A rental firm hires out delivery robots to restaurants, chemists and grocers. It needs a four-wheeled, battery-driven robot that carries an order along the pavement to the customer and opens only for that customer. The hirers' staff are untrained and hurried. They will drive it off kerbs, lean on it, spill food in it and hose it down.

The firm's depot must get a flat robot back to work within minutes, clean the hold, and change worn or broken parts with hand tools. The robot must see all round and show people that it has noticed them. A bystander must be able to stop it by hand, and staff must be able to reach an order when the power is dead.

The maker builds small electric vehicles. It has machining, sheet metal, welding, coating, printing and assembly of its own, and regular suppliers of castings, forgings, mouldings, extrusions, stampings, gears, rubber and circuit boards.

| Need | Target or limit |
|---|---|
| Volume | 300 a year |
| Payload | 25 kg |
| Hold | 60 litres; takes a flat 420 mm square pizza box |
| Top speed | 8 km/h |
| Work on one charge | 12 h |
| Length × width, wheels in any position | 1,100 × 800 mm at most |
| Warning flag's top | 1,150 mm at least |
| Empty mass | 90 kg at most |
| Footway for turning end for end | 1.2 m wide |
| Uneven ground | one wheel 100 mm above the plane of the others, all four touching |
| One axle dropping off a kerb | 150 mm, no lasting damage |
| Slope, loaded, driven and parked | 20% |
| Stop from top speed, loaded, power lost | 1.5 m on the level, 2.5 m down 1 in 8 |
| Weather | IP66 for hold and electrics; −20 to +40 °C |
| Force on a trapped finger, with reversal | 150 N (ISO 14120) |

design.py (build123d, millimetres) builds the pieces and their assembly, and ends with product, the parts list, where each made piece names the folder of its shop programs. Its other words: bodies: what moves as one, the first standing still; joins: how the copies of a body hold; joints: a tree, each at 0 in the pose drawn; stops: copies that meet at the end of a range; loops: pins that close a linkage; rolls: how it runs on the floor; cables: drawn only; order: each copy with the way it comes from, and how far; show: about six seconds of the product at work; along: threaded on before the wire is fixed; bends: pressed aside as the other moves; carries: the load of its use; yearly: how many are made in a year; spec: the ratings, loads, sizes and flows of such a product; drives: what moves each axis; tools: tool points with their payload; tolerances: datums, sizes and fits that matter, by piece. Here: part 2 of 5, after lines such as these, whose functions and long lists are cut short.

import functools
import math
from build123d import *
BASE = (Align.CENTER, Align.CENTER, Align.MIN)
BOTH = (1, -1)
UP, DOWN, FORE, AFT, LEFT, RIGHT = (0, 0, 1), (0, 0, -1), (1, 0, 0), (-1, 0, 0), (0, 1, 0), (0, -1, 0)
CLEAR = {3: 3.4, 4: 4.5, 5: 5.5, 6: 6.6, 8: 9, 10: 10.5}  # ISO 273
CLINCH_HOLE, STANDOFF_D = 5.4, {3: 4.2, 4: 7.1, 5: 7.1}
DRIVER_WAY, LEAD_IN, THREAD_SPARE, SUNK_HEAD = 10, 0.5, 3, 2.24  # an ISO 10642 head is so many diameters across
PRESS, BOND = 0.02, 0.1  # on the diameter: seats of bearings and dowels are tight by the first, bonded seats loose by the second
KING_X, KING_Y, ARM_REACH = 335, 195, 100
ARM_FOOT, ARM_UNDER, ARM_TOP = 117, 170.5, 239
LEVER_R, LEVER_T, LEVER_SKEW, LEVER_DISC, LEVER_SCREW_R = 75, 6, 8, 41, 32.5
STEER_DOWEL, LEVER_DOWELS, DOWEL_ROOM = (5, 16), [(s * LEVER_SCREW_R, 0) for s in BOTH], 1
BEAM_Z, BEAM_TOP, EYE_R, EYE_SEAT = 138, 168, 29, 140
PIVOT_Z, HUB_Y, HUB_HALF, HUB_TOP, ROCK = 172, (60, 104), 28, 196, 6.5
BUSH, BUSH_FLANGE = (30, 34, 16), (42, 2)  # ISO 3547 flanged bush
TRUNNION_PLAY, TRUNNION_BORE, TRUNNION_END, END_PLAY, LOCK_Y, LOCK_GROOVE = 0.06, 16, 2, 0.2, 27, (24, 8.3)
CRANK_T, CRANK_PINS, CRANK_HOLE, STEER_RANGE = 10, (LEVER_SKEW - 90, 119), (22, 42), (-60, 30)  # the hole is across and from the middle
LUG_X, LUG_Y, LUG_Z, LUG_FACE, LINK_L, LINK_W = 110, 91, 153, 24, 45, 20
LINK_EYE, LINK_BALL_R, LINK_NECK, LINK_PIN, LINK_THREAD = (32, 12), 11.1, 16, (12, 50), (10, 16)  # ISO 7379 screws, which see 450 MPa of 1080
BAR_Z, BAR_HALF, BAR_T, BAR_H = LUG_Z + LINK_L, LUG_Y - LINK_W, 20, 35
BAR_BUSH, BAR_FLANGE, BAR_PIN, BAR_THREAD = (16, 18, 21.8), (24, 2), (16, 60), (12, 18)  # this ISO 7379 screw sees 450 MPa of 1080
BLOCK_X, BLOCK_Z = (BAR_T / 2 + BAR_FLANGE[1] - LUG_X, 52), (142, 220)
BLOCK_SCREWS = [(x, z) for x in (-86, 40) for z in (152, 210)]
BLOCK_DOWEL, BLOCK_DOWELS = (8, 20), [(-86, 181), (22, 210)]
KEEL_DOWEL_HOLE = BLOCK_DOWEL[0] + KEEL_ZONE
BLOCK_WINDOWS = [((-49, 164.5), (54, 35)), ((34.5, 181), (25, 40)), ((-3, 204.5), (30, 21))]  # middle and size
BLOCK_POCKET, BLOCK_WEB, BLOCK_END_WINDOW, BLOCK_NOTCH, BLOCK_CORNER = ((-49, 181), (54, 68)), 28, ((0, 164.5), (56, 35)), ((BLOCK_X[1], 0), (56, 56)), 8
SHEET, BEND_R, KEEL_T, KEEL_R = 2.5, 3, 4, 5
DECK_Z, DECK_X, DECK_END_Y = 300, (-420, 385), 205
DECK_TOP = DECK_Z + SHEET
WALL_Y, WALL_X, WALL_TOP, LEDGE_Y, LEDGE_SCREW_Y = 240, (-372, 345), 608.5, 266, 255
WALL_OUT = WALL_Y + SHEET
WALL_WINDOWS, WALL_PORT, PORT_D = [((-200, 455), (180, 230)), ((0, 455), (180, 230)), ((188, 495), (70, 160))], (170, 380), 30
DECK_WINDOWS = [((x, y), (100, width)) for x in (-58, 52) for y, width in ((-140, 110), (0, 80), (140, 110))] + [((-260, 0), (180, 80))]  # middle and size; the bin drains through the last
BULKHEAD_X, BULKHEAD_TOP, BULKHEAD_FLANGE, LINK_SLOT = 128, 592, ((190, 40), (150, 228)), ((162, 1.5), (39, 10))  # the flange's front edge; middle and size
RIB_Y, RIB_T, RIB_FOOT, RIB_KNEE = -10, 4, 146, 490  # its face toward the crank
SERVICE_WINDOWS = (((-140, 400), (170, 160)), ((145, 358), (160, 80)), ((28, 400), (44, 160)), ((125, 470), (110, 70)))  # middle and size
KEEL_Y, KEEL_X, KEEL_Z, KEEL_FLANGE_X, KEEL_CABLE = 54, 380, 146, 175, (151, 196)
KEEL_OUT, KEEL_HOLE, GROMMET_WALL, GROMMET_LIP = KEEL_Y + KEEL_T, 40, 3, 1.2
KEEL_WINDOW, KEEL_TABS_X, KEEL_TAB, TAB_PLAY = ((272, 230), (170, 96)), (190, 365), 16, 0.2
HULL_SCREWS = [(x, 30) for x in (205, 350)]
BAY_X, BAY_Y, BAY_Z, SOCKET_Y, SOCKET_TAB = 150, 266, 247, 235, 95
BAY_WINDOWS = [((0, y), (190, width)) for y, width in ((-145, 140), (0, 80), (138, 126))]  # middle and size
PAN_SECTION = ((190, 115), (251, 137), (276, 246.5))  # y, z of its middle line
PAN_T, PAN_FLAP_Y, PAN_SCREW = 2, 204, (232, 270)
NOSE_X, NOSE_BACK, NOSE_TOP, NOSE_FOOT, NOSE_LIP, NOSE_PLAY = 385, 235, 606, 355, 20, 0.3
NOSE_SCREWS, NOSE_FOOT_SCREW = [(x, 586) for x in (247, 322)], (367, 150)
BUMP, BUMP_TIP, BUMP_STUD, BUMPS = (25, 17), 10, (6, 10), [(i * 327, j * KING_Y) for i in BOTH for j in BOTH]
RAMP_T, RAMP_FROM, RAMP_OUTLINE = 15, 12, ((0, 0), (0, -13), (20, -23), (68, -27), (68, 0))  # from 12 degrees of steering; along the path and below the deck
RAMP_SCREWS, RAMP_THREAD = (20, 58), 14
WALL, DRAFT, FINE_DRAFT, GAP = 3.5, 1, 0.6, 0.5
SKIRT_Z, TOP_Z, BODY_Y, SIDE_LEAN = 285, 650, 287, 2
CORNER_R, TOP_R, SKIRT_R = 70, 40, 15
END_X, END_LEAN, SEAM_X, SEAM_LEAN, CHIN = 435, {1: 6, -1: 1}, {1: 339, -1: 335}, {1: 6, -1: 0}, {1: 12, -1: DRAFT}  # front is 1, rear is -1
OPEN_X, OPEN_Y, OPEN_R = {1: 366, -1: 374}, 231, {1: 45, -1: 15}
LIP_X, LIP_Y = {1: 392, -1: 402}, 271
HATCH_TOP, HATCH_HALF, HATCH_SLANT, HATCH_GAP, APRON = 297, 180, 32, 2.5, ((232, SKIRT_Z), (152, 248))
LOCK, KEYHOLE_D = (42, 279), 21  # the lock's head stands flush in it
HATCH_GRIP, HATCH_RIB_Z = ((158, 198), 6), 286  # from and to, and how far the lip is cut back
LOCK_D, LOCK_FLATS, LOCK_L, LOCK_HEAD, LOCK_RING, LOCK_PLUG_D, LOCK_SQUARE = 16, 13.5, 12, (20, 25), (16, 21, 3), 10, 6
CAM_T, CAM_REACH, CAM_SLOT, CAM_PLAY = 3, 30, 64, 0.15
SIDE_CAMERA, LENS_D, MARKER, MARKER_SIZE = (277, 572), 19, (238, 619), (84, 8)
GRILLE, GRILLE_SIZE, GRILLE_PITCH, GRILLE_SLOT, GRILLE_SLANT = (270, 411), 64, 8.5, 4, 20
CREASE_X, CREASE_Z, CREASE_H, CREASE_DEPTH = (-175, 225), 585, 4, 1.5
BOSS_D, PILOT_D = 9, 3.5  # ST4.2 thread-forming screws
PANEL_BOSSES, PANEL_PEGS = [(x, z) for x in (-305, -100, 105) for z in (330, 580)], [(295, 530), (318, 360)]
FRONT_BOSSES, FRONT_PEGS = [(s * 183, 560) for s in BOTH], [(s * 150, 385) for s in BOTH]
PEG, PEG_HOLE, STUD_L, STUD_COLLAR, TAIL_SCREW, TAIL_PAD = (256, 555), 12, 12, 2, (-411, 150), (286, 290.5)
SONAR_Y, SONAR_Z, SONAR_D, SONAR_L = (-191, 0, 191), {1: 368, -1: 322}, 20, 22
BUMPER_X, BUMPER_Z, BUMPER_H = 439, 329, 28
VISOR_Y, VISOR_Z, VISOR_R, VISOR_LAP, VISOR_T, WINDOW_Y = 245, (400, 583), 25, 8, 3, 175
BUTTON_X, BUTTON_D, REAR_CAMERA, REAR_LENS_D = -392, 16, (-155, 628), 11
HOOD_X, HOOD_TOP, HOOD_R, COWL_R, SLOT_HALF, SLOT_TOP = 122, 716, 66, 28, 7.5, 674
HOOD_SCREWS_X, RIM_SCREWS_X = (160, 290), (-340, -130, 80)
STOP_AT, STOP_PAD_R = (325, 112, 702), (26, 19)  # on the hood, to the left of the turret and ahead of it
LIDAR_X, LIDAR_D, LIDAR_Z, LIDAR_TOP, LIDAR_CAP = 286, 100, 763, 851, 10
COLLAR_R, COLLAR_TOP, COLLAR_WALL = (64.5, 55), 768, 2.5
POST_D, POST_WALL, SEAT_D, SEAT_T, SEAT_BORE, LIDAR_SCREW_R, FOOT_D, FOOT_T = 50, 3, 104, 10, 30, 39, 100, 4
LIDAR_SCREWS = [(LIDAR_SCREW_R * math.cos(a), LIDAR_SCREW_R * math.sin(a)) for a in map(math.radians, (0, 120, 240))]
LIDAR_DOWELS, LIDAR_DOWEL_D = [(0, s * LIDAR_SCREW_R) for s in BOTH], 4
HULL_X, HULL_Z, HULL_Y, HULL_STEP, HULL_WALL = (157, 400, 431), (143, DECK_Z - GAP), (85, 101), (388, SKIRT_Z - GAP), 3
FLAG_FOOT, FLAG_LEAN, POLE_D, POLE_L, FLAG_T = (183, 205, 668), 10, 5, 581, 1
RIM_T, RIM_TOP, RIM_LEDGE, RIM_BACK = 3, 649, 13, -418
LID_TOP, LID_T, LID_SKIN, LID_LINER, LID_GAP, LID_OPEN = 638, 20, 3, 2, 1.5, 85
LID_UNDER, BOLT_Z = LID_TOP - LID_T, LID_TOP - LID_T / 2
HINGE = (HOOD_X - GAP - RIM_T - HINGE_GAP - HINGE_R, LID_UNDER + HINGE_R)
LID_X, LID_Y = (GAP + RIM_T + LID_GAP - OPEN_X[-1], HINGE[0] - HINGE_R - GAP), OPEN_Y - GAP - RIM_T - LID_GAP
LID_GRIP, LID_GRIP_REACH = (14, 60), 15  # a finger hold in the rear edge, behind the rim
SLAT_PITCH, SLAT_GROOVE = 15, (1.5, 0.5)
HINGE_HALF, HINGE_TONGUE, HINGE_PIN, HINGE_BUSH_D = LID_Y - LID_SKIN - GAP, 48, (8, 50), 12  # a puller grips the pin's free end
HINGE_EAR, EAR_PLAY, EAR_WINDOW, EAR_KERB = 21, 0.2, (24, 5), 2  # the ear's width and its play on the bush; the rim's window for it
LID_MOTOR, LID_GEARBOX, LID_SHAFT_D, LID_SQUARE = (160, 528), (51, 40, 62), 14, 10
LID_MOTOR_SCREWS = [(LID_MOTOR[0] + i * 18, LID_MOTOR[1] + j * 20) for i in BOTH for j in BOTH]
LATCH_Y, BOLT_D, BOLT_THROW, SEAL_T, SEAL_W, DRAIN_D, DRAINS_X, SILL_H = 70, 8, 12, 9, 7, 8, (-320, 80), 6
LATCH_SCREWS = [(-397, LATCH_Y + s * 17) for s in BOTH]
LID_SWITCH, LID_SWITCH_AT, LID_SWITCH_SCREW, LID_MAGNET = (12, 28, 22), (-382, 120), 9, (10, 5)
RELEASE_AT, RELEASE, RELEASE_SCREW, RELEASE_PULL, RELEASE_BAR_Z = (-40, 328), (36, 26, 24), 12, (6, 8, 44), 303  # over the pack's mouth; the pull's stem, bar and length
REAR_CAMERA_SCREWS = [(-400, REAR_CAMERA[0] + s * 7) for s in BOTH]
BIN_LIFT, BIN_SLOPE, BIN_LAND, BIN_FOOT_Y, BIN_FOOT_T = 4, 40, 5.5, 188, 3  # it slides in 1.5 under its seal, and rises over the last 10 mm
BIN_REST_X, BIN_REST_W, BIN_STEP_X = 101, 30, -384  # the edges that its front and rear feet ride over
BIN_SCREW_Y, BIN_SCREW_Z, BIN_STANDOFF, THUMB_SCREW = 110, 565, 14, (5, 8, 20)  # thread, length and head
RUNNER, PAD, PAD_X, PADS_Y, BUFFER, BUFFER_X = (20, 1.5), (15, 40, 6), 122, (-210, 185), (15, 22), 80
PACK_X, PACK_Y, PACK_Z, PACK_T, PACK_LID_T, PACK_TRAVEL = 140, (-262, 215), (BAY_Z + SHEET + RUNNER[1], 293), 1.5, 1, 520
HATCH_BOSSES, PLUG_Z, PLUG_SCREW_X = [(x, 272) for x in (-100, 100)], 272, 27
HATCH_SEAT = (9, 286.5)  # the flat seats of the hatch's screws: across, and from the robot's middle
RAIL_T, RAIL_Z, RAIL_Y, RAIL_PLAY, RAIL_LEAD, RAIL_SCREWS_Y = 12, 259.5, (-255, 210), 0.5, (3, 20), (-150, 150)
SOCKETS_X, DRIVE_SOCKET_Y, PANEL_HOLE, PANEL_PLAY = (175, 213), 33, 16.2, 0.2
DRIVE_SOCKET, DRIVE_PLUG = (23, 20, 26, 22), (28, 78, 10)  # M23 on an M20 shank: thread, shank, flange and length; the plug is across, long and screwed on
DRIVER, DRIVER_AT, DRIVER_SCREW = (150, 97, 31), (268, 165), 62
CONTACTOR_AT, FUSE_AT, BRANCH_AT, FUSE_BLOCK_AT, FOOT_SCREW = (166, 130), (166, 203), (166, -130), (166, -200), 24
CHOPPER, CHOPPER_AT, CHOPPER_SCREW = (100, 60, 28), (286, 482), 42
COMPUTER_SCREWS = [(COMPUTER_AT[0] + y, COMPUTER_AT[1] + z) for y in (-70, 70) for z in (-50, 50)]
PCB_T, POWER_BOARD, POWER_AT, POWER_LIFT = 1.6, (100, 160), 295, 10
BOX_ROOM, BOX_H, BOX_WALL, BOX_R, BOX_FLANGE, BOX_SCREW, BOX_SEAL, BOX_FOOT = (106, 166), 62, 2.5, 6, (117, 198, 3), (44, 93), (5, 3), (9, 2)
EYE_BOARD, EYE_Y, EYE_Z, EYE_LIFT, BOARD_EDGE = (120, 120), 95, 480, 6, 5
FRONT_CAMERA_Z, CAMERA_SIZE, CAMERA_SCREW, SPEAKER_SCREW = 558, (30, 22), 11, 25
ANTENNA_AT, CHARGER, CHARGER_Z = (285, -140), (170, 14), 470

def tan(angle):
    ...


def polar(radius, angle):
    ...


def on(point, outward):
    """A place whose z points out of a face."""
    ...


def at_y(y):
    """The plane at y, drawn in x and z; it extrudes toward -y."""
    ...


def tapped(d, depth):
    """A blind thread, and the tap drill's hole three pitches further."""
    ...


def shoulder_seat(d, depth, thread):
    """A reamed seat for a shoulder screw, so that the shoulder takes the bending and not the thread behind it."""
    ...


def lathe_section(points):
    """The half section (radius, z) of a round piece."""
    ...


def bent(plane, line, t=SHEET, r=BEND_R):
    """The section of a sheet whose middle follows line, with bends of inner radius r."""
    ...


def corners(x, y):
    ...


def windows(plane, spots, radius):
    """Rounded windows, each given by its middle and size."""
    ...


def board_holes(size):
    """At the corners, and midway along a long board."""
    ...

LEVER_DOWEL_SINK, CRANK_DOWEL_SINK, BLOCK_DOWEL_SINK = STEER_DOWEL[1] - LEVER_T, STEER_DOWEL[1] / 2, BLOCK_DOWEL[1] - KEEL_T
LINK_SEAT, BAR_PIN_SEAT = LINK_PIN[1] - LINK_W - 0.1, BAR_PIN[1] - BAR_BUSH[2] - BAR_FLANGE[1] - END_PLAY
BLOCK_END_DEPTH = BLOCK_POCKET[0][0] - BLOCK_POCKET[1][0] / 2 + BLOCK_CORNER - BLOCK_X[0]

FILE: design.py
def make_pivot_block():
    """The keels are dowelled and bolted to it before they are welded in, so it sets their distance. A web and two thin chords tie the bar's pin to the trunnions."""
    with BuildPart() as block:
        with Locations((sum(BLOCK_X) / 2, 0, sum(BLOCK_Z) / 2)):
            Box(BLOCK_X[1] - BLOCK_X[0], 2 * KEEL_Y, BLOCK_Z[1] - BLOCK_Z[0])
        for s in BOTH:
            with Locations(on((0, s * KEEL_Y, PIVOT_Z), (0, s, 0))):
                CounterSinkHole(BUSH[0] / 2, BUSH[0] / 2 + LEAD_IN, KEEL_Y, 90)
            with Locations(*(on((x, s * KEEL_Y, z), (0, s, 0)) for x, z in BLOCK_SCREWS)):
                tapped(8, 18)
            with Locations(*(on((x, s * KEEL_Y, z), (0, s, 0)) for x, z in BLOCK_DOWELS)):
                Hole((BLOCK_DOWEL[0] - PRESS) / 2, BLOCK_DOWEL_SINK + DOWEL_ROOM)
            with Locations(on((0, s * LOCK_Y, BLOCK_Z[0]), DOWN)):
                Hole(4, PIVOT_Z - BLOCK_Z[0])
            extrude(windows(at_y(s * BLOCK_WEB / 2), [BLOCK_POCKET], BLOCK_CORNER), amount=KEEL_Y, dir=(0, s, 0), mode=Mode.SUBTRACT)
        extrude(windows(Plane.XZ, BLOCK_WINDOWS, BLOCK_CORNER), amount=KEEL_Y, both=True, mode=Mode.SUBTRACT)
        extrude(windows(Plane.YZ.offset(BLOCK_X[0]), [BLOCK_END_WINDOW], BLOCK_CORNER), amount=BLOCK_END_DEPTH, mode=Mode.SUBTRACT)
        extrude(windows(Plane.XY, [BLOCK_NOTCH], BLOCK_CORNER), amount=BLOCK_Z[1], mode=Mode.SUBTRACT)
        with Locations(on((BLOCK_X[0], 0, BAR_Z), AFT)):
            shoulder_seat(BAR_PIN[0], BAR_PIN_SEAT, BAR_THREAD)  # 160 MPa at its mouth
    return block.part


def make_balance_bar():
    """Tips about x, so that one beam rises as the other falls and the body keeps their mean. Beside its bore it sees 180 MPa of 503."""
    with BuildPart() as bar:
        Box(BAR_T, 2 * BAR_HALF, BAR_H)
        with Locations(on((0, 0, 0), FORE)):
            Hole(BAR_BUSH[1] / 2)
        with Locations(*(on((0, s * BAR_HALF, 0), (0, s, 0)) for s in BOTH)):
            shoulder_seat(LINK_PIN[0], LINK_SEAT, LINK_THREAD)
    return bar.part


# ---------------------------------------------------------------- frame

MID = SHEET / 2
PEG_FLANGE_X = WALL_X[0] - BEND_R - SHEET
PEG_STAND = GROMMET_LIP + STUD_COLLAR
PEG_X = PEG_FLANGE_X - PEG_STAND
POWER_HOLES = [(POWER_AT + x, y) for x, y in board_holes(POWER_BOARD)]
DRIVER_SCREWS = [(DRIVER_AT[0] + i * DRIVER_SCREW, j * DRIVER_AT[1]) for j in BOTH for i in BOTH]
SWITCHGEAR_SCREWS = [(x, y + s * FOOT_SCREW) for x, y in (CONTACTOR_AT, FUSE_AT, BRANCH_AT, FUSE_BLOCK_AT) for s in BOTH]
SIDE_CAMERA_SCREWS = [(SIDE_CAMERA[0] + s * CAMERA_SCREW, SIDE_CAMERA[1] - CAMERA_SCREW) for s in BOTH]
SIDE_CAMERA_LEAD = (SIDE_CAMERA[0], SIDE_CAMERA[1] - 7)
SPEAKER_SCREWS = [(GRILLE[0] + s * SPEAKER_SCREW, GRILLE[1] + s * SPEAKER_SCREW) for s in BOTH]
CHOPPER_SCREWS = [(CHOPPER_AT[0] + s * CHOPPER_SCREW, CHOPPER_AT[1]) for s in BOTH]
BOX_SCREWS = [(POWER_AT + x, y) for x, y in corners(*BOX_SCREW)]
DRIVE_SOCKETS, STEER_SOCKETS = [(x, s * DRIVE_SOCKET_Y) for x in SOCKETS_X for s in BOTH], [(x, 0) for x in SOCKETS_X]
RELEASE_SCREWS = [(RELEASE_AT[0] + s * RELEASE_SCREW, RELEASE_AT[1]) for s in BOTH]
BIN_SCREWS = [(s * BIN_SCREW_Y, BIN_SCREW_Z) for s in BOTH]


def ramp_place(s):
    """Along the chord of the path that a rear lever's pin takes, with the beam rocked up."""
    kingpin = Vector((ARM_TOP + LEVER_T - PIVOT_Z) * tan(ROCK) - KING_X, s * KING_Y, DECK_Z)
    start, end = (kingpin + polar(LEVER_R + 3, LEVER_SKEW - s * (90 - swing)) for swing in (RAMP_FROM, -STEER_RANGE[0]))
    return Location(Plane(start, x_dir=end - start, z_dir=(end - start).cross(Vector(UP)))) * Pos(0, 0, -RAMP_T / 2)


RAMP_HEADS = [(ramp_place(s) * Pos(along, SHEET, RAMP_T / 2)).position for s in BOTH for along in RAMP_SCREWS]


def make_body_tub():
    """Deck and both side walls from one sheet; the rear is open for the cargo bin. Two wings close the nose over the front wheels.
    An ear of each wall stays upright and carries the lid's hinge, so the link's force does not pass through the rim."""
    wall = [(LEDGE_Y, WALL_TOP - MID), (WALL_Y + MID, WALL_TOP - MID), (WALL_Y + MID, DECK_Z + MID)]
    with BuildPart() as tub:
        extrude(bent(Plane.YZ.offset(WALL_X[0]), [*wall, *((-y, z) for y, z in reversed(wall))]), amount=WALL_X[1] - WALL_X[0], dir=FORE)
        ear_root = WALL_TOP - 2 * SHEET - BEND_R
        with BuildSketch(Plane.XZ):
            with Locations((HINGE[0], ear_root)):
                RectangleRounded(HINGE_EAR + 2 * SHEET, 20, 1, align=(Align.CENTER, Align.MIN))
        extrude(amount=LEDGE_Y, both=True, mode=Mode.SUBTRACT)
        with BuildSketch(at_y(WALL_OUT), at_y(-WALL_Y)) as ear:
            with Locations((HINGE[0], ear_root)):
                Rectangle(HINGE_EAR, HINGE[1] + HINGE_EAR / 2 - ear_root, align=(Align.CENTER, Align.MIN))
            fillet(ear.vertices().group_by(Axis.Y)[-1], 5)
            with Locations(HINGE):
                Circle(HINGE_BUSH_D / 2, mode=Mode.SUBTRACT)
        extrude(amount=SHEET, dir=RIGHT)
        with BuildSketch(Plane.XY.offset(DECK_Z)):
            with Locations((sum(DECK_X) / 2, 0)):
                RectangleRounded(DECK_X[1] - DECK_X[0], 2 * DECK_END_Y, 10)
            with Locations(*((BIN_STEP_X, s * (BIN_FOOT_Y + BIN_REST_W / 2)) for s in BOTH)):
                RectangleRounded(50, 2 * BIN_REST_W, 4, align=(Align.MAX, Align.CENTER), mode=Mode.SUBTRACT)  # the bin's rear feet hang here until they ride up
            with BuildSketch():
                RectangleRounded(2 * LIP_X[1] - 4, 2 * LIP_Y - 14, 48)
                relief = [(WALL_X[1] - 10, WALL_Y - 10), (WALL_X[1] + 4, WALL_Y - 10), (WALL_X[1] + 4, LIP_Y), (DECK_X[1], LIP_Y)]
                Polygon(*((x, -y) for x, y in relief), *reversed(relief), align=None, mode=Mode.INTERSECT)
        extrude(amount=SHEET)
        for s in BOTH:
            line = [(WALL_X[0] + 5, s * (WALL_Y + MID)), (PEG_FLANGE_X + MID, s * (WALL_Y + MID)), (PEG_FLANGE_X + MID, s * LEDGE_Y)]
            extrude(bent(Plane.XY.offset(PEG[1] - 25), line), amount=50, dir=UP)
        with BuildSketch(Plane.YZ.offset(WALL_X[0])):
            with Locations(PEG, (-PEG[0], PEG[1])):
                Circle(PEG_HOLE / 2)
        extrude(amount=-10, mode=Mode.SUBTRACT)
        with BuildSketch(Plane.XZ):
            add(windows(Plane.XY, WALL_WINDOWS, 25))
            for d, spots in ((CLEAR[4], PANEL_BOSSES + NOSE_SCREWS + SPEAKER_SCREWS), (PEG_HOLE, PANEL_PEGS), (CLEAR[3], SIDE_CAMERA_SCREWS), (10, [SIDE_CAMERA_LEAD, GRILLE])):
                with Locations(*spots):
                    Circle(d / 2)
        extrude(amount=WALL_OUT + 1, both=True, mode=Mode.SUBTRACT)
        with Locations(on((WALL_PORT[0], WALL_OUT, WALL_PORT[1]), LEFT)):
            Hole(PORT_D / 2, SHEET)
        with Locations(*(on((x, -WALL_OUT, z), RIGHT) for x, z in CHOPPER_SCREWS + RELEASE_SCREWS)):
            Hole(CLEAR[4] / 2, SHEET)
        with BuildSketch(Plane.XY.offset(WALL_TOP)):
            with Locations(*((x, s * LEDGE_SCREW_Y) for x in RIM_SCREWS_X + HOOD_SCREWS_X for s in BOTH)):
                Circle(CLINCH_HOLE / 2)
        extrude(amount=-SHEET, mode=Mode.SUBTRACT)
        with BuildSketch(Plane.XY.offset(DECK_Z)):
            holes = [(DRIVE_SOCKET[1] + PANEL_PLAY, DRIVE_SOCKETS), (PANEL_HOLE, STEER_SOCKETS), (STANDOFF_D[3], POWER_HOLES), (STANDOFF_D[4], [(TAIL_SCREW[0], s * TAIL_SCREW[1]) for s in BOTH]), (BUMP_STUD[0], BUMPS),
                     (CLINCH_HOLE, BOX_SCREWS), (CLEAR[4], DRIVER_SCREWS + SWITCHGEAR_SCREWS + [(NOSE_FOOT_SCREW[0], s * NOSE_FOOT_SCREW[1]) for s in BOTH])]
            for d, spots in holes:
                with Locations(*spots):
                    Circle(d / 2)
            with Locations(*(spot for x in KEEL_TABS_X for spot in corners(x, KEEL_Y + KEEL_T / 2))):
                Rectangle(KEEL_TAB + 2 * TAB_PLAY, KEEL_T + 2 * TAB_PLAY)
            add(windows(Plane.XY, DECK_WINDOWS, 15))
        extrude(amount=SHEET, mode=Mode.SUBTRACT)
        with Locations(*RAMP_HEADS):
            CounterSinkHole(CLEAR[4] / 2, 4 * SUNK_HEAD / 2, SHEET, 90)
    return tub.part


def make_bulkhead():
    """Carries computer and lid drive. Its top flange takes the link's push out to the walls. With the bin out, a hand reaches fuses and plugs through its windows."""
    (front, middle), (back, end), web = *BULKHEAD_FLANGE, BULKHEAD_TOP - SHEET - BEND_R - 4
    with BuildPart() as plate:
        with BuildSketch(Plane.YZ.offset(BULKHEAD_X)) as outline:
            with Locations((0, (DECK_TOP + web) / 2)):
                Rectangle(2 * WALL_Y, web - DECK_TOP)
            chamfer(outline.vertices().group_by(Axis.Y)[0], 8)
        extrude(amount=SHEET)
        extrude(bent(Plane.XZ, [(BULKHEAD_X + MID, web - 5), (BULKHEAD_X + MID, BULKHEAD_TOP - MID), (back, BULKHEAD_TOP - MID)]), amount=end, both=True)
        with BuildSketch(Plane.XY.offset(BULKHEAD_TOP)):
            Polygon((back, -end), (front, -middle), (front, middle), (back, end), align=None)
        extrude(amount=-SHEET)
        extrude(windows(Plane.XY.offset(BULKHEAD_TOP), [LINK_SLOT], 3), amount=-SHEET, mode=Mode.SUBTRACT)
        with BuildSketch(Plane.YZ.offset(BULKHEAD_X)):
            with Locations(*COMPUTER_SCREWS):
                Circle(CLEAR[4] / 2)
            with Locations(*BIN_SCREWS):
                Circle(STANDOFF_D[5] / 2)
            with Locations(*FRONT_BOSSES):
                Circle(16)  # a straight driver reaches the front cap's two screws
            add(windows(Plane.XY, SERVICE_WINDOWS, 15))
        extrude(amount=SHEET, mode=Mode.SUBTRACT)
    return plate.part


def make_drive_rib():
    """Welded to deck, bulkhead and flange. The lid's gearmotor is screwed to its face, so the link's force, 580 N when the clutch slips, lies in its plane."""
    back, front, top = BULKHEAD_X + SHEET, BULKHEAD_FLANGE[0][0], BULKHEAD_TOP - SHEET
    with BuildPart() as rib:
        with BuildSketch(at_y(RIB_Y)):
            Polygon((back, DECK_TOP), (RIB_FOOT, DECK_TOP), (front, RIB_KNEE), (front, top), (back + 5, top), (back, top - 5), align=None)
            with Locations(LID_MOTOR):
                Circle(LID_SHAFT_D / 2 + 1, mode=Mode.SUBTRACT)
            with Locations(*LID_MOTOR_SCREWS):
                Circle(CLEAR[4] / 2, mode=Mode.SUBTRACT)
        extrude(amount=RIB_T, dir=RIGHT)
    return rib.part


def make_bin_rest():
    """The bin's front feet ride up over its rear edge, x = 0."""
    with BuildPart() as rest:
        Box(BULKHEAD_X - BIN_REST_X - 6, BIN_REST_W, BIN_LIFT, align=(Align.MIN, Align.CENTER, Align.MIN))
    return rest.part


def either_way(spots):
    """The right keel is the left one turned half round, so each has the holes of both."""
    return sorted({(s * x, z) for x, z in spots for s in BOTH})


def make_keel():
    """One of two plates that run under the deck and carry the pivot block. Its tabs stand in the deck, and a hand reaches the drives' plugs through its window."""
    notch, step = BAY_X + SHEET + TAB_PLAY, KEEL_Z + KEEL_T + KEEL_R
    half = [(KEEL_FLANGE_X - 30, BEAM_Z), (KEEL_FLANGE_X - 15, step), (KEEL_X, step), (KEEL_X, DECK_Z), (notch, DECK_Z), (notch, BAY_Z)]
    with BuildPart() as keel:
        with BuildSketch(at_y(KEEL_OUT)):
            Polygon(*half, *((-x, z) for x, z in reversed(half)), align=None)
            with Locations(*((s * x, DECK_Z) for x in KEEL_TABS_X for s in BOTH)):
                Rectangle(KEEL_TAB, 2 * SHEET)
            for d, spots in ((BUSH[0] + 1, [(0, PIVOT_Z)]), (CLEAR[8], either_way(BLOCK_SCREWS)), (KEEL_DOWEL_HOLE, either_way(BLOCK_DOWELS)), (KEEL_HOLE, either_way([KEEL_CABLE]))):
                with Locations(*spots):
                    Circle(d / 2, mode=Mode.SUBTRACT)
            with Locations((LUG_X, BAR_Z), (-LUG_X, BAR_Z)):
                RectangleRounded(BAR_T + 6, BAR_H + 22, 5, mode=Mode.SUBTRACT)
            (x, z), size = KEEL_WINDOW
            add(windows(Plane.XY, [((s * x, z), size) for s in BOTH], 25), mode=Mode.SUBTRACT)
        extrude(amount=KEEL_T, dir=RIGHT)
        for x in (KEEL_FLANGE_X, -KEEL_X):
            line = [(KEEL_Y + KEEL_T / 2, step + 5), (KEEL_Y + KEEL_T / 2, KEEL_Z + KEEL_T / 2), (16, KEEL_Z + KEEL_T / 2)]
            extrude(bent(Plane.YZ.offset(x), line, KEEL_T, KEEL_R), amount=KEEL_X - KEEL_FLANGE_X, dir=FORE)
        with Locations(*((s * x, y, KEEL_Z + KEEL_T) for x, y in HULL_SCREWS for s in BOTH)):
            Hole(CLINCH_HOLE / 2, KEEL_T)
    return keel.part


def rock_ramp_as_cut():
    with BuildPart() as ramp:
        with BuildSketch():
            Polygon(*RAMP_OUTLINE, align=None)
        extrude(amount=RAMP_T)
    return ramp.part


def make_rock_ramp():
    """A wear block that can be changed. A rear lever's domed screw head slides under it when the wheel swings behind the body, and holds the beam to 5 degrees: the tyre then clears the rear cap."""
    with BuildPart() as ramp:
        add(rock_ramp_as_cut())
        with Locations(*(on((along, 0, RAMP_T / 2), LEFT) for along in RAMP_SCREWS)):
            tapped(4, RAMP_THREAD)
    return ramp.part


SOCKET_SCREWS, BUFFER_SCREWS = ([(s * x, PLUG_Z) for s in BOTH] for x in (PLUG_SCREW_X, BUFFER_X))
CAM_Y = PACK_Y[0] + LOCK_L + 0.1 + CAM_T / 2

def make_battery_bay():
    """The tunnel that the pack slides in; a lanced tab at its far end holds socket and buffers, and a slot in its floor takes the lock's cam."""
    x, z = BAY_X + MID, BAY_Z + MID
    with BuildPart() as bay:
        extrude(bent(Plane.XZ, [(-x, DECK_Z), (-x, z), (x, z), (x, DECK_Z)]), amount=BAY_Y, both=True)
        with Locations((0, SOCKET_Y - BEND_R + 25, z)):
            Box(2 * SOCKET_TAB + 12, 50, 10, mode=Mode.SUBTRACT)
        extrude(bent(Plane.YZ, [(SOCKET_Y - 10, z), (SOCKET_Y + MID, z), (SOCKET_Y + MID, 286)]), amount=SOCKET_TAB, both=True)
        with BuildSketch(Plane.XY.offset(BAY_Z)):
            add(windows(Plane.XY, BAY_WINDOWS, 15))
            with Locations((LOCK[0], CAM_Y + 1)):
                Rectangle(CAM_SLOT, CAM_T + 2 + CAM_PLAY)
        extrude(amount=SHEET, mode=Mode.SUBTRACT)
        with BuildSketch(at_y(SOCKET_Y + SHEET)):
            with Locations(*SOCKET_SCREWS, *BUFFER_SCREWS):
                Circle(CLEAR[4] / 2)
            with Locations((0, PLUG_Z)):
                SlotOverall(34, 16)
        extrude(amount=SHEET, mode=Mode.SUBTRACT)
        with Locations(*(on((0, s * PAN_SCREW[0], PAN_SCREW[1]), FORE) for s in BOTH)):
            Hole(CLINCH_HOLE / 2)
        with Locations(*(on((0, y, RAIL_Z), FORE) for y in RAIL_SCREWS_Y)):
            Hole(CLEAR[4] / 2)
    return bay.part


RAIL_W, RAIL_PILOT = BAY_X - PACK_X - RAIL_PLAY, 3.3


def battery_rail_as_cut():
    """Guides the pack onto its socket; x = 0 lies on the bay's wall."""
    with BuildPart() as rail:
        with BuildSketch():
            Polygon((0, RAIL_Y[0]), (0, RAIL_Y[1]), (-RAIL_W, RAIL_Y[1]), (-RAIL_W, RAIL_Y[0] + RAIL_LEAD[1]), (RAIL_LEAD[0] - RAIL_W, RAIL_Y[0]), align=None)
        extrude(amount=RAIL_T)
    return rail.part


def make_battery_rail():
    with BuildPart() as rail:
        add(battery_rail_as_cut())
        with Locations(*(on((0, y, RAIL_T / 2), FORE) for y in RAIL_SCREWS_Y)):
            Hole(RAIL_PILOT / 2)
    return rail.part


def make_belly_pan():
    """Dark tub under the middle; beams and tie rods pass beside its end flaps."""
    keel, chine, top = (Vector(0, y, z) for y, z in PAN_SECTION)
    along = (top - chine).normalized()
    inward, flap = Vector(0, -along.Z, along.Y), BAY_X + SHEET
    start = chine + along * 5
    with BuildPart() as corner:
        wall = Plane(start, x_dir=FORE, z_dir=along)
        extrude(bent(wall, [(flap - 10, 0), (flap + PAN_T / 2, 0), (flap + PAN_T / 2, 9 * wall.y_dir.dot(inward))], PAN_T), amount=(top - start).length, dir=along)
        with BuildSketch(Plane.YZ.offset(flap)):
            low, high = start + inward * 8, top + inward * 8
            foot = keel.Z + (PAN_FLAP_Y - keel.Y) * (chine.Z - keel.Z) / (chine.Y - keel.Y)
            Polygon((PAN_FLAP_Y, foot), (low.Y - 1, chine.Z - 3), (low.Y, low.Z), (high.Y, high.Z), (PAN_SCREW[0] + 20, PAN_SCREW[1] + 12), (PAN_FLAP_Y, PAN_SCREW[1] + 12), align=None)
            with Locations(PAN_SCREW):
                Circle(2.5, mode=Mode.SUBTRACT)
        extrude(amount=PAN_T, dir=FORE)
        mirror(about=Plane.YZ)
        mirror(about=Plane.XZ)
    with BuildPart() as pan:
        extrude(bent(Plane.YZ, [*((-y, z) for y, z in reversed(PAN_SECTION)), *PAN_SECTION], PAN_T), amount=flap - BEND_R - GAP, both=True)
        add(corner.part)
    return pan.part


EYE_HOLES = [(s * EYE_Y + y, EYE_Z + z) for s in BOTH for y, z in board_holes(EYE_BOARD)]
FRONT_CAMERA_SCREWS = [(s * CAMERA_SCREW, FRONT_CAMERA_Z - CAMERA_SCREW) for s in BOTH]


def make_nose_frame():
    """Bridge under the lidar post, and the plate behind the visor."""
    with BuildPart() as nose:
        back, x, z = NOSE_BACK - BEND_R - 2 * SHEET, NOSE_X - MID, NOSE_TOP - MID
        extrude(bent(Plane.XZ, [(back, NOSE_TOP - NOSE_LIP), (back, z), (x, z), (x, DECK_TOP + MID), (NOSE_FOOT, DECK_TOP + MID)]), amount=DECK_END_Y - 10, both=True)
        y = WALL_Y - NOSE_PLAY - MID  # the walls spring in as the screws are tightened
        extrude(bent(Plane.YZ.offset(NOSE_BACK), [(-y, 572), (-y, z), (y, z), (y, 572)]), amount=100, dir=FORE)
        with Locations(*(on((x, 0, z), LEFT) for x, z in NOSE_SCREWS)):
            Hole(CLINCH_HOLE / 2)
        with Locations(*((NOSE_FOOT_SCREW[0], s * NOSE_FOOT_SCREW[1], DECK_TOP + SHEET) for s in BOTH)):
            Hole(CLINCH_HOLE / 2, SHEET)
        with Locations((LIDAR_X, 0, NOSE_TOP)):
            Hole(SEAT_BORE / 2, SHEET)
            with Locations(*LIDAR_SCREWS):
                Hole(DRIVER_WAY / 2, SHEET)  # a driver reaches the lidar's screws
        with Locations((ANTENNA_AT[0], ANTENNA_AT[1], NOSE_TOP)):
            Hole(6, SHEET)
        with BuildSketch(Plane.YZ.offset(NOSE_X)):
            for d, spots in ((CLEAR[4], FRONT_BOSSES), (PEG_HOLE, FRONT_PEGS), (STANDOFF_D[3], EYE_HOLES), (CLEAR[3], FRONT_CAMERA_SCREWS), (LENS_D + 1, [(0, FRONT_CAMERA_Z)]), (84, [(s * EYE_Y, EYE_Z) for s in BOTH])):
                with Locations(*spots):
                    Circle(d / 2)
            with Locations((0, SONAR_Z[1])):
                RectangleRounded(220, 50, 20)
        extrude(amount=-SHEET, mode=Mode.SUBTRACT)
    return nose.part


POST_L = LIDAR_Z - SEAT_T - NOSE_TOP - FOOT_T
SEAT_SPIGOT = (POST_D / 2 - POST_WALL - 0.15, 5)


def make_lidar_foot():
    """Spreads a push on the turret over the bridge."""
    with BuildPart() as foot:
        Cylinder(FOOT_D / 2, FOOT_T, align=BASE)
        Hole(SEAT_BORE / 2 + GROMMET_WALL)
        with Locations(*LIDAR_SCREWS):
            Hole(DRIVER_WAY / 2)
    return foot.part


def make_lidar_post():
    with BuildPart() as post:
        Cylinder(POST_D / 2, POST_L, align=BASE)
        Hole(POST_D / 2 - POST_WALL)
    return post.part


SEAT_PROFILE = [(SEAT_SPIGOT[0] - LEAD_IN, -SEAT_SPIGOT[1]), (SEAT_SPIGOT[0], LEAD_IN - SEAT_SPIGOT[1]), (SEAT_SPIGOT[0], 0), (SEAT_D / 2, 0), (SEAT_D / 2, SEAT_T - LEAD_IN), (SEAT_D / 2 - LEAD_IN, SEAT_T)]


def make_lidar_seat():
    with BuildPart() as seat:
        revolve(lathe_section([(SEAT_BORE / 2, -SEAT_SPIGOT[1]), *SEAT_PROFILE, (SEAT_BORE / 2, SEAT_T)]))
        with Locations(*LIDAR_SCREWS):
            Hole(CLEAR[4] / 2)
        with Locations(*LIDAR_DOWELS):
            Hole((LIDAR_DOWEL_D - PRESS) / 2)
    return seat.part


# ---------------------------------------------------------------- covers

def face_plane(point, normal, inset):
    return Plane(Vector(point) - Vector(normal).normalized() * inset, z_dir=normal)


def seam(way, gap, draft=0):
    """The joint between the side panels and the front (1) or rear (-1) cap."""
    return Plane((way * (SEAM_X[way] + gap), -BODY_Y, SKIRT_Z), z_dir=(way, -tan(draft), tan(SEAM_LEAN[way])))


def end_face_x(way, z):
    return way * (END_X - (z - SKIRT_Z) * tan(END_LEAN[way]))


def side_face_y(z):
    return BODY_Y - (z - SKIRT_Z) * tan(SIDE_LEAN)


@functools.cache
def end_body(way, inset):
    """The white body's front (1) or rear (-1) end as a solid, inset from the skin."""
    foot, lean = way * SEAM_X[way], tan(SEAM_LEAN[way])
    faces = [((way * END_X, 0, SKIRT_Z), (way, 0, tan(END_LEAN[way]))), ((foot, 0, SKIRT_Z), (way * tan(CHIN[way]), 0, -1)),
             ((foot - way * (TOP_Z - SKIRT_Z) * lean, 0, TOP_Z), (way * tan(DRAFT), 0, 1)),
             *(((foot, s * BODY_Y, SKIRT_Z), (way * tan(DRAFT), s, tan(SIDE_LEAN) + tan(DRAFT) * lean)) for s in BOTH)]
    with BuildPart() as end:
        with Locations((way * 400, 0, 470)):
            Box(300, 700, 500)
        for point, normal in faces:
            split(bisect_by=face_plane(point, normal, inset), keep=Keep.BOTTOM)
        fillet([e for e in end.edges() if abs(e.center().X) > 300 and e.bounding_box().size.Z > 250], CORNER_R - inset)
        fillet([e for e in end.faces().sort_by(Axis.Z)[-1].edges() if abs(e.center().X) > 251], TOP_R - inset)
        fillet([e for e in end.faces().sort_by(Axis.Z)[0].edges() if abs(e.center().X) > 251], SKIRT_R - inset)
    return end.part


def end_openings(way):
    """What the top opening and the underside's lip leave free."""
    with BuildPart() as free:
        with BuildSketch(Plane.XY.offset(TOP_Z - 12)):
            RectangleRounded(2 * OPEN_X[way], 2 * OPEN_Y, OPEN_R[way])
        extrude(amount=80)
        with BuildSketch(Plane.XY.offset(SKIRT_Z + 22)):
            RectangleRounded(2 * LIP_X[way], 2 * LIP_Y - 10, 50)
        extrude(amount=-90)
    return free.part


def bumper(inset):
    with BuildPart() as bead:
        with BuildSketch(Plane.XY.offset(BUMPER_Z)):
            with Locations((BUMPER_X - 100, 0)):
                RectangleRounded(200 - 2 * inset, 2 * (BODY_Y - 9 - inset), CORNER_R - inset)
        extrude(amount=BUMPER_H / 2 - inset, both=True)
        fillet(bead.edges().filter_by(Plane.XY), BUMPER_H / 2 - inset - 1)
    return bead.part


@functools.cache
def cap_room(way):
    """The hollow inside an end cap."""
    with BuildPart() as room:
        add(end_body(way, WALL))
        if way > 0:
            add(bumper(WALL))
    return room.part


def posts(spots, outward, length, outside, bore):
    """Hollow posts with draft that stand on the given points and grow toward the skin."""
    with BuildPart() as tubes:
        with Locations(*(on(p, outward) for p in spots)):
            Cone(outside / 2, outside / 2 + length * tan(FINE_DRAFT), length, align=BASE)
            Cone(bore / 2, bore / 2 - length * tan(FINE_DRAFT), length, align=BASE, mode=Mode.SUBTRACT)
    return tubes.part


def sonar_spots(way):
    return [Vector(end_face_x(way, SONAR_Z[way]), y, SONAR_Z[way]) for y in SONAR_Y]


def cap_blank(way, inner):
    """An end cap's shell, with sensor collars and the given posts."""
    with BuildPart() as fittings:
        add(inner)
        add(posts([p - (way * 14, 0, 0) for p in sonar_spots(way)], (way, 0, 0), 16, SONAR_D + 5, SONAR_D + 0.4))
        add(end_body(way, WALL - 1), mode=Mode.INTERSECT)
    with BuildPart() as cap:
        add(end_body(way, 0))
        if way > 0:
            add(bumper(0))
        add(cap_room(way), mode=Mode.SUBTRACT)
        split(bisect_by=seam(way, GAP))
        add(end_openings(way), mode=Mode.SUBTRACT)
        add(fittings.part)
    return cap.part


def visor_prism(inset, half=VISOR_Y):
    with BuildPart() as prism:
        with BuildSketch(Plane.YZ.offset(SEAM_X[1] + 10)):
            with Locations((0, sum(VISOR_Z) / 2)):
                RectangleRounded(2 * (half - inset), VISOR_Z[1] - VISOR_Z[0] - 2 * inset, VISOR_R - inset)
        extrude(amount=120)
    return prism.part


@functools.cache
def front_cap_as_moulded():
    """Its middle sensor hole is still shut: the sprue stands there."""
    with BuildPart() as recess:
        add(visor_prism(0))
        add(end_body(1, VISOR_T / 2), mode=Mode.SUBTRACT)
    with BuildPart() as cap:
        add(cap_blank(1, posts([*((NOSE_X, y, z) for y, z in FRONT_BOSSES), *((NOSE_X + PEG_STAND, y, z) for y, z in FRONT_PEGS)], FORE, 45, BOSS_D, PILOT_D)))
        add(recess.part, mode=Mode.SUBTRACT)
        add(visor_prism(VISOR_LAP, WINDOW_Y), mode=Mode.SUBTRACT)
        with Locations(*(on(p, FORE) for p in sonar_spots(1)[::2])):
            Hole(SONAR_D / 2, 15)
    return cap.part


def make_front_cap():
    """Two ball studs hold it, and two screws that are driven from the locked hold."""
    with BuildPart() as cap:
        add(front_cap_as_moulded())
        with Locations(on(sonar_spots(1)[1], FORE)):
            Hole(SONAR_D / 2, 15)
    return cap.part


def make_visor():
    """Tinted window over the eyes and the front camera."""
    with BuildPart() as visor:
        add(end_body(1, -VISOR_T / 2))
        add(visor_prism(GAP), mode=Mode.INTERSECT)
        add(end_body(1, VISOR_T / 2), mode=Mode.SUBTRACT)
    return visor.part


TAIL_PAD_W = 16


@functools.cache
def rear_cap_as_moulded():
    with BuildPart() as cap:
        add(cap_blank(-1, posts([(PEG_X, s * PEG[0], PEG[1]) for s in BOTH], AFT, 40, BOSS_D, PILOT_D)))
        with BuildSketch(Plane.XY.offset(TAIL_PAD[0])):
            with Locations(*((-LIP_X[-1] - TAIL_PAD_W / 2 - 1, s * TAIL_SCREW[1]) for s in BOTH)):
                Trapezoid(TAIL_PAD_W, TAIL_PAD_W + 2, 90 - DRAFT, rotation=-90)
        extrude(amount=TAIL_PAD[1] - TAIL_PAD[0])  # flat seats for the screws
        with Locations(*(on(p, AFT) for p in sonar_spots(-1)[::2])):
            Hole(SONAR_D / 2, 15)
        with Locations(on((-END_X, *REAR_CAMERA), AFT)):
            Hole(REAR_LENS_D / 2 + GAP, 25)
    return cap.part


def make_rear_cap():
    """Two ball studs and two screws from below hold it; with it off, and its own screws undone from inside the hold, the bin slides out."""
    with BuildPart() as cap:
        add(rear_cap_as_moulded())
        with Locations(on(sonar_spots(-1)[1], AFT)):
            Hole(SONAR_D / 2, 15)
        with Locations(*((TAIL_SCREW[0], s * TAIL_SCREW[1], TAIL_PAD[1]) for s in BOTH)):
            Hole(CLEAR[4] / 2, 8)
        with Locations((BUTTON_X, 0, TOP_Z)):
            Hole(BUTTON_D / 2, 10)
    return cap.part


@functools.cache
def side_body(inset):
    """The white body's right flank as a solid, inset from the skin."""
    half = [APRON[1], APRON[0], (380, SKIRT_Z), (380, TOP_Z)]
    with BuildPart() as flank:
        with BuildSketch(at_y(-200)) as outline:
            Polygon(*half, *((-x, z) for x, z in reversed(half)), align=None)
            fillet([v for v in outline.vertices() if abs(v.X) < 300], 40)
            if inset:
                offset(amount=-inset, kind=Kind.INTERSECTION)
        extrude(amount=100, dir=RIGHT)
        split(bisect_by=face_plane((0, -BODY_Y, SKIRT_Z), (0, -1, tan(SIDE_LEAN)), inset), keep=Keep.BOTTOM)
        fillet(flank.faces().sort_by(Axis.Y)[0].edges().sort_by(Axis.Z)[-1], TOP_R - inset)
        fillet([e for e in flank.faces().sort_by(Axis.Y)[0].edges() if e.center().Z < DECK_Z + 10], SKIRT_R - inset)
    return flank.part


def side_behind():
    """All that lies inboard of a side panel's edges."""
    with BuildPart() as behind:
        with BuildSketch(Plane.YZ):
            Polygon((-OPEN_Y, 750), (-OPEN_Y, 500), (-LIP_Y, 400), (-LIP_Y, 150), (-100, 150), (-100, 750), align=None)
        extrude(amount=450, both=True)
    return behind.part


@functools.cache
def side_shell():
    with BuildPart() as shell:
        add(side_body(0))
        add(side_body(WALL), mode=Mode.SUBTRACT)
        for way in BOTH:
            split(bisect_by=seam(way, -GAP, FINE_DRAFT), keep=Keep.BOTTOM)
        add(side_behind(), mode=Mode.SUBTRACT)
    return shell.part


def hatch_prism(inset):
    top, half = HATCH_TOP - inset, HATCH_HALF - inset / 2
    with BuildPart() as prism:
        with BuildSketch(at_y(5 - LIP_Y)) as outline:
            Polygon((-half - 60 * tan(HATCH_SLANT), top - 60), (half + 60 * tan(HATCH_SLANT), top - 60), (half, top), (-half, top), align=None)
            fillet(outline.vertices().group_by(Axis.Y)[-1], 8 - inset)
        extrude(amount=25, dir=RIGHT, taper=DRAFT if inset else -DRAFT)
    return prism.part


def side_posts(spots, y):
    with BuildPart() as bosses:
        add(posts([(x, -y, z) for x, z in spots], RIGHT, BODY_Y - y, BOSS_D, PILOT_D))
        add(side_body(WALL - 1), mode=Mode.INTERSECT)
    return bosses.part


@functools.cache
def side_panel():
    """The right flank with camera port, marker slot, grille and crease. Six screws hold it from the hold, and two ball studs beside the nose."""
    with BuildSketch() as grille:
        with Locations(Rot(0, 0, -GRILLE_SLANT)):
            with GridLocations(0, GRILLE_PITCH, 1, 9):
                Rectangle(2 * GRILLE_SIZE, GRILLE_SLOT)
        RectangleRounded(GRILLE_SIZE, GRILLE_SIZE, 10, mode=Mode.INTERSECT)
    with BuildPart() as panel:
        add(side_shell())
        add(side_posts(PANEL_BOSSES, WALL_OUT))
        add(side_posts(PANEL_PEGS, WALL_OUT + PEG_STAND))
        with BuildSketch(at_y(-LEDGE_Y)):
            with Locations(SIDE_CAMERA):
                Circle(LENS_D / 2 + GAP)
            with Locations(MARKER):
                SlotOverall(*MARKER_SIZE)
            with Locations(GRILLE):
                add(grille.sketch)
        extrude(amount=30, dir=RIGHT, mode=Mode.SUBTRACT)
        with BuildSketch(Plane.XY.offset(CREASE_Z)):
            with BuildLine():
                y = -side_face_y(CREASE_Z) - 0.2
                ThreePointArc((CREASE_X[0], y), (sum(CREASE_X) / 2, y + CREASE_DEPTH), (CREASE_X[1], y))
                Polyline((CREASE_X[0], y), (CREASE_X[0], y - 5), (CREASE_X[1], y - 5), (CREASE_X[1], y))
            make_face()
        extrude(amount=CREASE_H / 2, both=True, mode=Mode.SUBTRACT)
    return panel.part


def make_right_panel():
    with BuildPart() as panel:
        add(side_panel())
        add(hatch_prism(0), mode=Mode.SUBTRACT)
    return panel.part


def make_left_panel():
    with BuildPart() as panel:
        add(mirror(side_panel(), Plane.XZ, mode=Mode.PRIVATE))  # the right one's mirror image without the hatch
    return panel.part


def hatch_grips():
    """Beyond each end of the belly pan, fingers hook in behind the hatch from below."""
    (start, end), depth = HATCH_GRIP
    with BuildPart() as grips:
        with BuildSketch(Plane.XY.offset(BAY_Z - 5)):
            with Locations(*((s * (start + end) / 2, 2 - LIP_Y) for s in BOTH)):
                Trapezoid(end - start + 2 * depth, 2 * depth + 4, 65, rotation=180)
        extrude(amount=HATCH_RIB_Z - WALL - BAY_Z + 5)
    return grips.part


def battery_hatch_as_moulded():
    with BuildPart() as rib:
        with BuildSketch(at_y(-LIP_Y)):
            with Locations(*((s * (HATCH_HALF + HATCH_BOSSES[1][0] - 20) / 2, HATCH_RIB_Z) for s in BOTH)):
                Rectangle(HATCH_HALF - HATCH_BOSSES[1][0] + 20, WALL / 2)
        extrude(amount=BODY_Y - LIP_Y, dir=RIGHT, taper=-FINE_DRAFT)
        add(side_body(WALL - 1), mode=Mode.INTERSECT)
    with BuildPart() as hatch:
        add(side_shell())
        add(hatch_prism(HATCH_GAP), mode=Mode.INTERSECT)
        add(hatch_grips(), mode=Mode.SUBTRACT)
        add(rib.part)  # carries the pull to the screws
        add(side_posts(HATCH_BOSSES, -PACK_Y[0]))
    return hatch.part


def make_battery_hatch():
    """The pack's fascia, with a finger grip under each end. Two screws hold it from outside, so it is changed with the pack shut."""
    with BuildPart() as hatch:
        add(battery_hatch_as_moulded())
        with Locations(on((LOCK[0], -BODY_Y, LOCK[1]), RIGHT)):
            Hole(KEYHOLE_D / 2, 8)
        with Locations(*(on((x, -BODY_Y - 1, z), RIGHT) for x, z in HATCH_BOSSES)):
            CounterBoreHole(CLEAR[4] / 2, HATCH_SEAT[0] / 2, BODY_Y + 1 - HATCH_SEAT[1], 32)
    return hatch.part


@functools.cache
def hood_body(inset):
    """The hood as a solid, inset from its skin: a skirt with draft, then a rise to the turret."""
    def plan(z, grow):
        with BuildSketch(Plane.XY.offset(z)) as outline:
            back, front = HOOD_X + GAP * 2 + inset - grow, OPEN_X[1] - GAP * 2 - inset + grow
            with Locations(((back + front) / 2, 0)):
                Rectangle(front - back, 2 * (OPEN_Y - GAP * 2 - inset + grow))
            fillet(outline.vertices().group_by(Axis.X)[-1], OPEN_R[1] - GAP - inset + grow)
            fillet(outline.vertices().group_by(Axis.X)[0], 12 - inset + grow)
        return outline.sketch

    foot, eave = WALL_TOP - (inset > 0), TOP_Z - 0.65 * inset
    with BuildSketch(Plane.XY.offset(HOOD_TOP - inset)) as crown:
        with Locations((LIDAR_X - inset / 3, 0)):
            RectangleRounded(2 * HOOD_R - 4 * inset / 3, 2 * HOOD_R - inset, HOOD_R - 2 - inset)
    with BuildPart() as cowl:
        with BuildSketch(Plane.YZ.offset(HOOD_X + 2 + inset)):
            with Locations((0, TOP_Z - 2)):
                Circle(COWL_R + 2 - inset)
        extrude(amount=70)
        split(bisect_by=face_plane((HOOD_X + 2.5, 0, TOP_Z), (-1, 0, tan(10)), inset), keep=Keep.BOTTOM)
    with BuildPart() as hood:
        loft([plan(foot, (eave - foot) * tan(DRAFT)), plan(eave, 0), crown.sketch], ruled=True)
        add(cowl.part)
        with Locations((FLAG_FOOT[0], FLAG_FOOT[1], TOP_Z - 8)):
            Cone(19 - inset, 14 - inset, FLAG_FOOT[2] - inset - TOP_Z + 8, align=BASE)
        with Locations((STOP_AT[0], STOP_AT[1], TOP_Z)):
            Cone(STOP_PAD_R[0] - inset, STOP_PAD_R[1] - inset, STOP_AT[2] - inset - TOP_Z, align=BASE)
    return hood.part


def hood_slot():
    """The lid's lever swings through it."""
    with BuildPart() as slot:
        with BuildSketch(Plane.YZ.offset(HOOD_X - 8)) as notch:
            with Locations((0, SLOT_TOP - 50)):
                Trapezoid(2 * (SLOT_HALF + 100 * tan(FINE_DRAFT)), 100, 90 - FINE_DRAFT)
            fillet(notch.vertices(), 4)
        extrude(amount=24)
    return slot.part


def make_hood():
    with BuildPart() as hood:
        add(hood_body(0))
        with BuildSketch(Plane.XY.offset(WALL_TOP)):
            with Locations((sum(HOOD_SCREWS_X) / 2, 0)):
                RectangleRounded(HOOD_SCREWS_X[1] - HOOD_SCREWS_X[0] + 24, 2 * (LEDGE_Y - 2), 8)
        extrude(amount=RIM_T)
        add(hood_body(WALL), mode=Mode.SUBTRACT)
        add(hood_slot(), mode=Mode.SUBTRACT)
        with Locations((LIDAR_X, 0, HOOD_TOP)):
            Hole(COLLAR_R[0] - 8, WALL + 1)
        with Locations(FLAG_FOOT):
            Hole(CLEAR[8] / 2, WALL + 1)
        with Locations(STOP_AT):
            Hole(PANEL_HOLE / 2, WALL + 1)
        with Locations(*((x, s * LEDGE_SCREW_Y, WALL_TOP + RIM_T) for x in HOOD_SCREWS_X for s in BOTH)):
            Hole(2.5, RIM_T)
    return hood.part


COLLAR_H = COLLAR_TOP - HOOD_TOP


def make_collar():
    """Passes the lidar's crown with 2 mm a side, and its cone closes on a sponge ring round the lidar's foot."""
    with BuildPart() as collar:
        revolve(lathe_section([(COLLAR_R[0], 0), (COLLAR_R[1], COLLAR_H), (COLLAR_R[1] - COLLAR_WALL, COLLAR_H), (COLLAR_R[0] - COLLAR_WALL - 1, 0)]))
    return collar.part


@functools.cache
def hull_body(inset):
    """The dark nose or tail under the deck as a solid, inset from its skin."""
    height = HULL_Z[1] - HULL_Z[0]
    faces = [((HULL_X[1], 0, HULL_Z[0]), (height, 0, HULL_X[1] - HULL_X[2])), *(((0, s * HULL_Y[0], HULL_Z[0]), (0, s * height, HULL_Y[0] - HULL_Y[1])) for s in BOTH)]
    with BuildPart() as hull:
        with Locations((300, 0, HULL_Z[0] + inset)):
            Box(400, 300, height + 20, align=BASE)
        for point, normal in faces:
            split(bisect_by=face_plane(point, normal, inset), keep=Keep.BOTTOM)
        fillet([e for e in hull.edges() if e.center().X > 350 and e.bounding_box().size.Z > 100], 20 - inset)
        fillet([e for e in hull.faces().sort_by(Axis.Z)[0].edges() if e.center().X > 101], 10 - inset)
    return hull.part


def hull_above():
    """All that lies over the hull end's stepped rim."""
    with BuildPart() as above:
        with BuildSketch(Plane.XZ):
            Polygon((50, HULL_Z[1]), (HULL_STEP[0] - 6, HULL_Z[1]), HULL_STEP, (550, HULL_STEP[1]), (550, 400), (50, 400), align=None)
        extrude(amount=200, both=True)
    return above.part


def make_hull_end():
    with BuildPart() as hull:
        add(hull_body(0))
        add(hull_body(HULL_WALL), mode=Mode.SUBTRACT)
        add(hull_above(), mode=Mode.SUBTRACT)
        split(bisect_by=Plane((HULL_X[0], 0, HULL_Z[1]), z_dir=(1, 0, tan(DRAFT))))
        with Locations(*((x, s * y, KEEL_Z) for x, y in HULL_SCREWS for s in BOTH)):
            Hole(2.5, HULL_WALL)
    return hull.part


# ---------------------------------------------------------------- lid and cargo bin

RIM_FLOOR = WALL_TOP + RIM_T
RIM_UNIT_SCREWS = LATCH_SCREWS + REAR_CAMERA_SCREWS + [(LID_SWITCH_AT[0], LID_SWITCH_AT[1] + s * LID_SWITCH_SCREW) for s in BOTH]
DRAIN_Z, SILL_Z = RIM_FLOOR + DRAIN_D / 2 + 0.2, RIM_FLOOR + SILL_H
SEAL_INSET = GAP + RIM_T + RIM_LEDGE - SEAL_W / 2
SEAL_X, SEAL_LOOP, SEAL_R = (SEAL_INSET - OPEN_X[-1] + HINGE[0]) / 2, (HINGE[0] + OPEN_X[-1] - SEAL_INSET, 2 * (OPEN_Y - SEAL_INSET)), 8  # its front run lies under the hinge line


def loop_outline(size, radius, grow):
    """A seal's middle line, grown outward."""
    with BuildSketch() as outline:
        RectangleRounded(size[0] + 2 * grow, size[1] + 2 * grow, radius + grow)
    return outline.sketch


def loop_seal(size, radius, width, height):
    """A round-topped profile laid in a loop."""
    with BuildPart() as seal:
        with BuildSketch():
            add(loop_outline(size, radius, width / 2))
            add(loop_outline(size, radius, -width / 2), mode=Mode.SUBTRACT)
        extrude(amount=height)
        fillet(seal.edges().group_by(Axis.Z)[-1], width / 2 - 0.5)
    return seal.part


def rim_outline(plane, inset):
    """The cargo opening's outline, inset from the outside of the rim's wall."""
    back, front = GAP - OPEN_X[-1] + inset, HOOD_X - GAP - inset
    with BuildSketch(plane) as outline:
        with Locations(((back + front) / 2, 0)):
            Rectangle(front - back, 2 * (OPEN_Y - GAP - inset))
        fillet(outline.vertices().group_by(Axis.X)[0], max(OPEN_R[-1] - GAP - inset, 4))
        fillet(outline.vertices().group_by(Axis.X)[-1], max(5 - inset, 1.5))
    return outline.sketch


@functools.cache
def rim_as_moulded():
    """Dark frame round the cargo opening: flange, upstand, and the ledge that the seal lies on. The lever's notch ends on a sill above the drains.
    The tub's ears pass through two windows, whose kerbs keep the drains' water out of the tub."""
    top, floor, flare = Plane.XY.offset(RIM_TOP), Plane.XY.offset(RIM_FLOOR), (RIM_TOP - RIM_FLOOR) * tan(FINE_DRAFT)
    ears = [(HINGE[0], s * (WALL_Y + MID)) for s in BOTH]
    with BuildPart() as rim:
        loft([rim_outline(floor, -flare), rim_outline(top, 0)], ruled=True)
        loft([rim_outline(floor, RIM_T + flare), rim_outline(top, RIM_T)], ruled=True, mode=Mode.SUBTRACT)
        with BuildSketch(Plane.XY.offset(WALL_TOP)) as flange:
            with Locations(((RIM_BACK + HOOD_X) / 2, 0)):
                Rectangle(HOOD_X - RIM_BACK, 2 * (LEDGE_Y - 2))
            fillet(flange.vertices().group_by(Axis.X)[0], 58)
            with Locations((SEAL_X, 0)):
                add(loop_outline(SEAL_LOOP, SEAL_R, -SEAL_W / 2), mode=Mode.SUBTRACT)
            with Locations(*((x, s * LEDGE_SCREW_Y) for x in RIM_SCREWS_X for s in BOTH)):
                Circle(2.5, mode=Mode.SUBTRACT)
            with Locations(*ears):
                RectangleRounded(*EAR_WINDOW, 1.5, mode=Mode.SUBTRACT)
        extrude(amount=RIM_T)
        with BuildSketch(floor):
            with Locations(*ears):
                RectangleRounded(*(side + 2 * EAR_KERB for side in EAR_WINDOW), 1.5 + EAR_KERB)
                RectangleRounded(*EAR_WINDOW, 1.5, mode=Mode.SUBTRACT)
        extrude(amount=RIM_T, taper=DRAFT)
        with Locations(*(on((x, y, WALL_TOP), DOWN) for x, y in RIM_UNIT_SCREWS)):
            CounterSinkHole(CLEAR[3] / 2, 3 * SUNK_HEAD / 2, RIM_T, 90)
        with BuildSketch(Plane.YZ.offset(HOOD_X - 6)):
            Polygon((-SLOT_HALF, SILL_Z), (SLOT_HALF, SILL_Z), (SLOT_HALF + 1, RIM_TOP), (-SLOT_HALF - 1, RIM_TOP), align=None)
        extrude(amount=8, dir=FORE, mode=Mode.SUBTRACT)
    return rim.part


def make_rim():
    with BuildPart() as rim:
        add(rim_as_moulded())
        with Locations(on((HINGE[0], 0, HINGE[1]), LEFT)):
            Hole(HINGE_BUSH_D / 2)
        with Locations(on((-OPEN_X[-1], LATCH_Y, BOLT_Z), AFT)):
            Hole(BOLT_D / 2 + GAP, 6)
        with Locations(*(on((x, 0, DRAIN_Z), LEFT) for x in DRAINS_X)):
            Hole(DRAIN_D / 2)  # rain leaves the gutter round the seal
    return rim.part


def make_lid_seal():
    """A closed-cell bulb at its free height. Squeezed 28% it pushes back with 25 N a metre, which is 10 Nm at the hinge: weight and motor give 16."""
    return loop_seal(SEAL_LOOP, SEAL_R, SEAL_W, SEAL_T)


@functools.cache
def lid_body(inset):
    with BuildPart() as lid:
        with BuildSketch(Plane.XY.offset(LID_UNDER)) as plan:
            with Locations((LID_X[0] + inset + 250, 0)):
                Rectangle(500, 2 * (LID_Y - inset))
            fillet(plan.vertices().group_by(Axis.X)[0], 10 - inset)
        extrude(amount=LID_T - inset, taper=DRAFT)
    return lid.part


@functools.cache
def lid_as_moulded():
    with BuildPart() as lid:
        add(lid_body(0))
        add(lid_body(LID_SKIN), mode=Mode.SUBTRACT)
        split(bisect_by=Plane.YZ.offset(LID_X[1]), keep=Keep.BOTTOM)
        with Locations((sum(LID_X) / 2, 0, LID_TOP)):
            with GridLocations(SLAT_PITCH, 0, int((LID_X[1] - LID_X[0]) / SLAT_PITCH), 1):
                Box(SLAT_GROOVE[0], 2 * LID_Y - 12, 2 * SLAT_GROOVE[1], mode=Mode.SUBTRACT)
        with BuildSketch(Plane.XY.offset(LID_UNDER)):
            with Locations((LID_X[0], 0)):
                RectangleRounded(2 * LID_GRIP[0], LID_GRIP[1], 6)
        extrude(amount=LID_T, taper=-DRAFT, mode=Mode.SUBTRACT)  # a released lid is lifted here; the liner runs on under it and keeps the seal
    return lid.part


def make_lid_skin():
    with BuildPart() as lid:
        add(lid_as_moulded())
        with Locations(on((LID_X[0], LATCH_Y, BOLT_Z), AFT)):
            Hole(BOLT_D / 2 + 0.25, 5)
    return lid.part


def lid_filling(front):
    back = LID_X[0] + LID_SKIN + GAP
    with BuildSketch() as plan:
        with Locations(((back + front) / 2, 0)):
            RectangleRounded(front - back, 2 * HINGE_HALF, 7)
    return plan.sketch


LID_CORE_T = LID_T - LID_SKIN - LID_LINER


def make_lid_core():
    with BuildPart() as core:
        with BuildSketch():
            add(lid_filling(HINGE[0] - HINGE_TONGUE - GAP))
            with Locations((LID_X[0], LATCH_Y)):
                RectangleRounded(40, 20, 4, mode=Mode.SUBTRACT)
            with Locations((LID_X[0], 0)):
                RectangleRounded(2 * (LID_GRIP[0] + LID_GRIP_REACH), LID_GRIP[1] + 4, 6, mode=Mode.SUBTRACT)
            with Locations((LID_X[0], LID_SWITCH_AT[1])):
                Rectangle(2 * (LID_SKIN + GAP + LID_MAGNET[1]), LID_MAGNET[0] + BOND, mode=Mode.SUBTRACT)
        extrude(amount=LID_CORE_T)
    return core.part
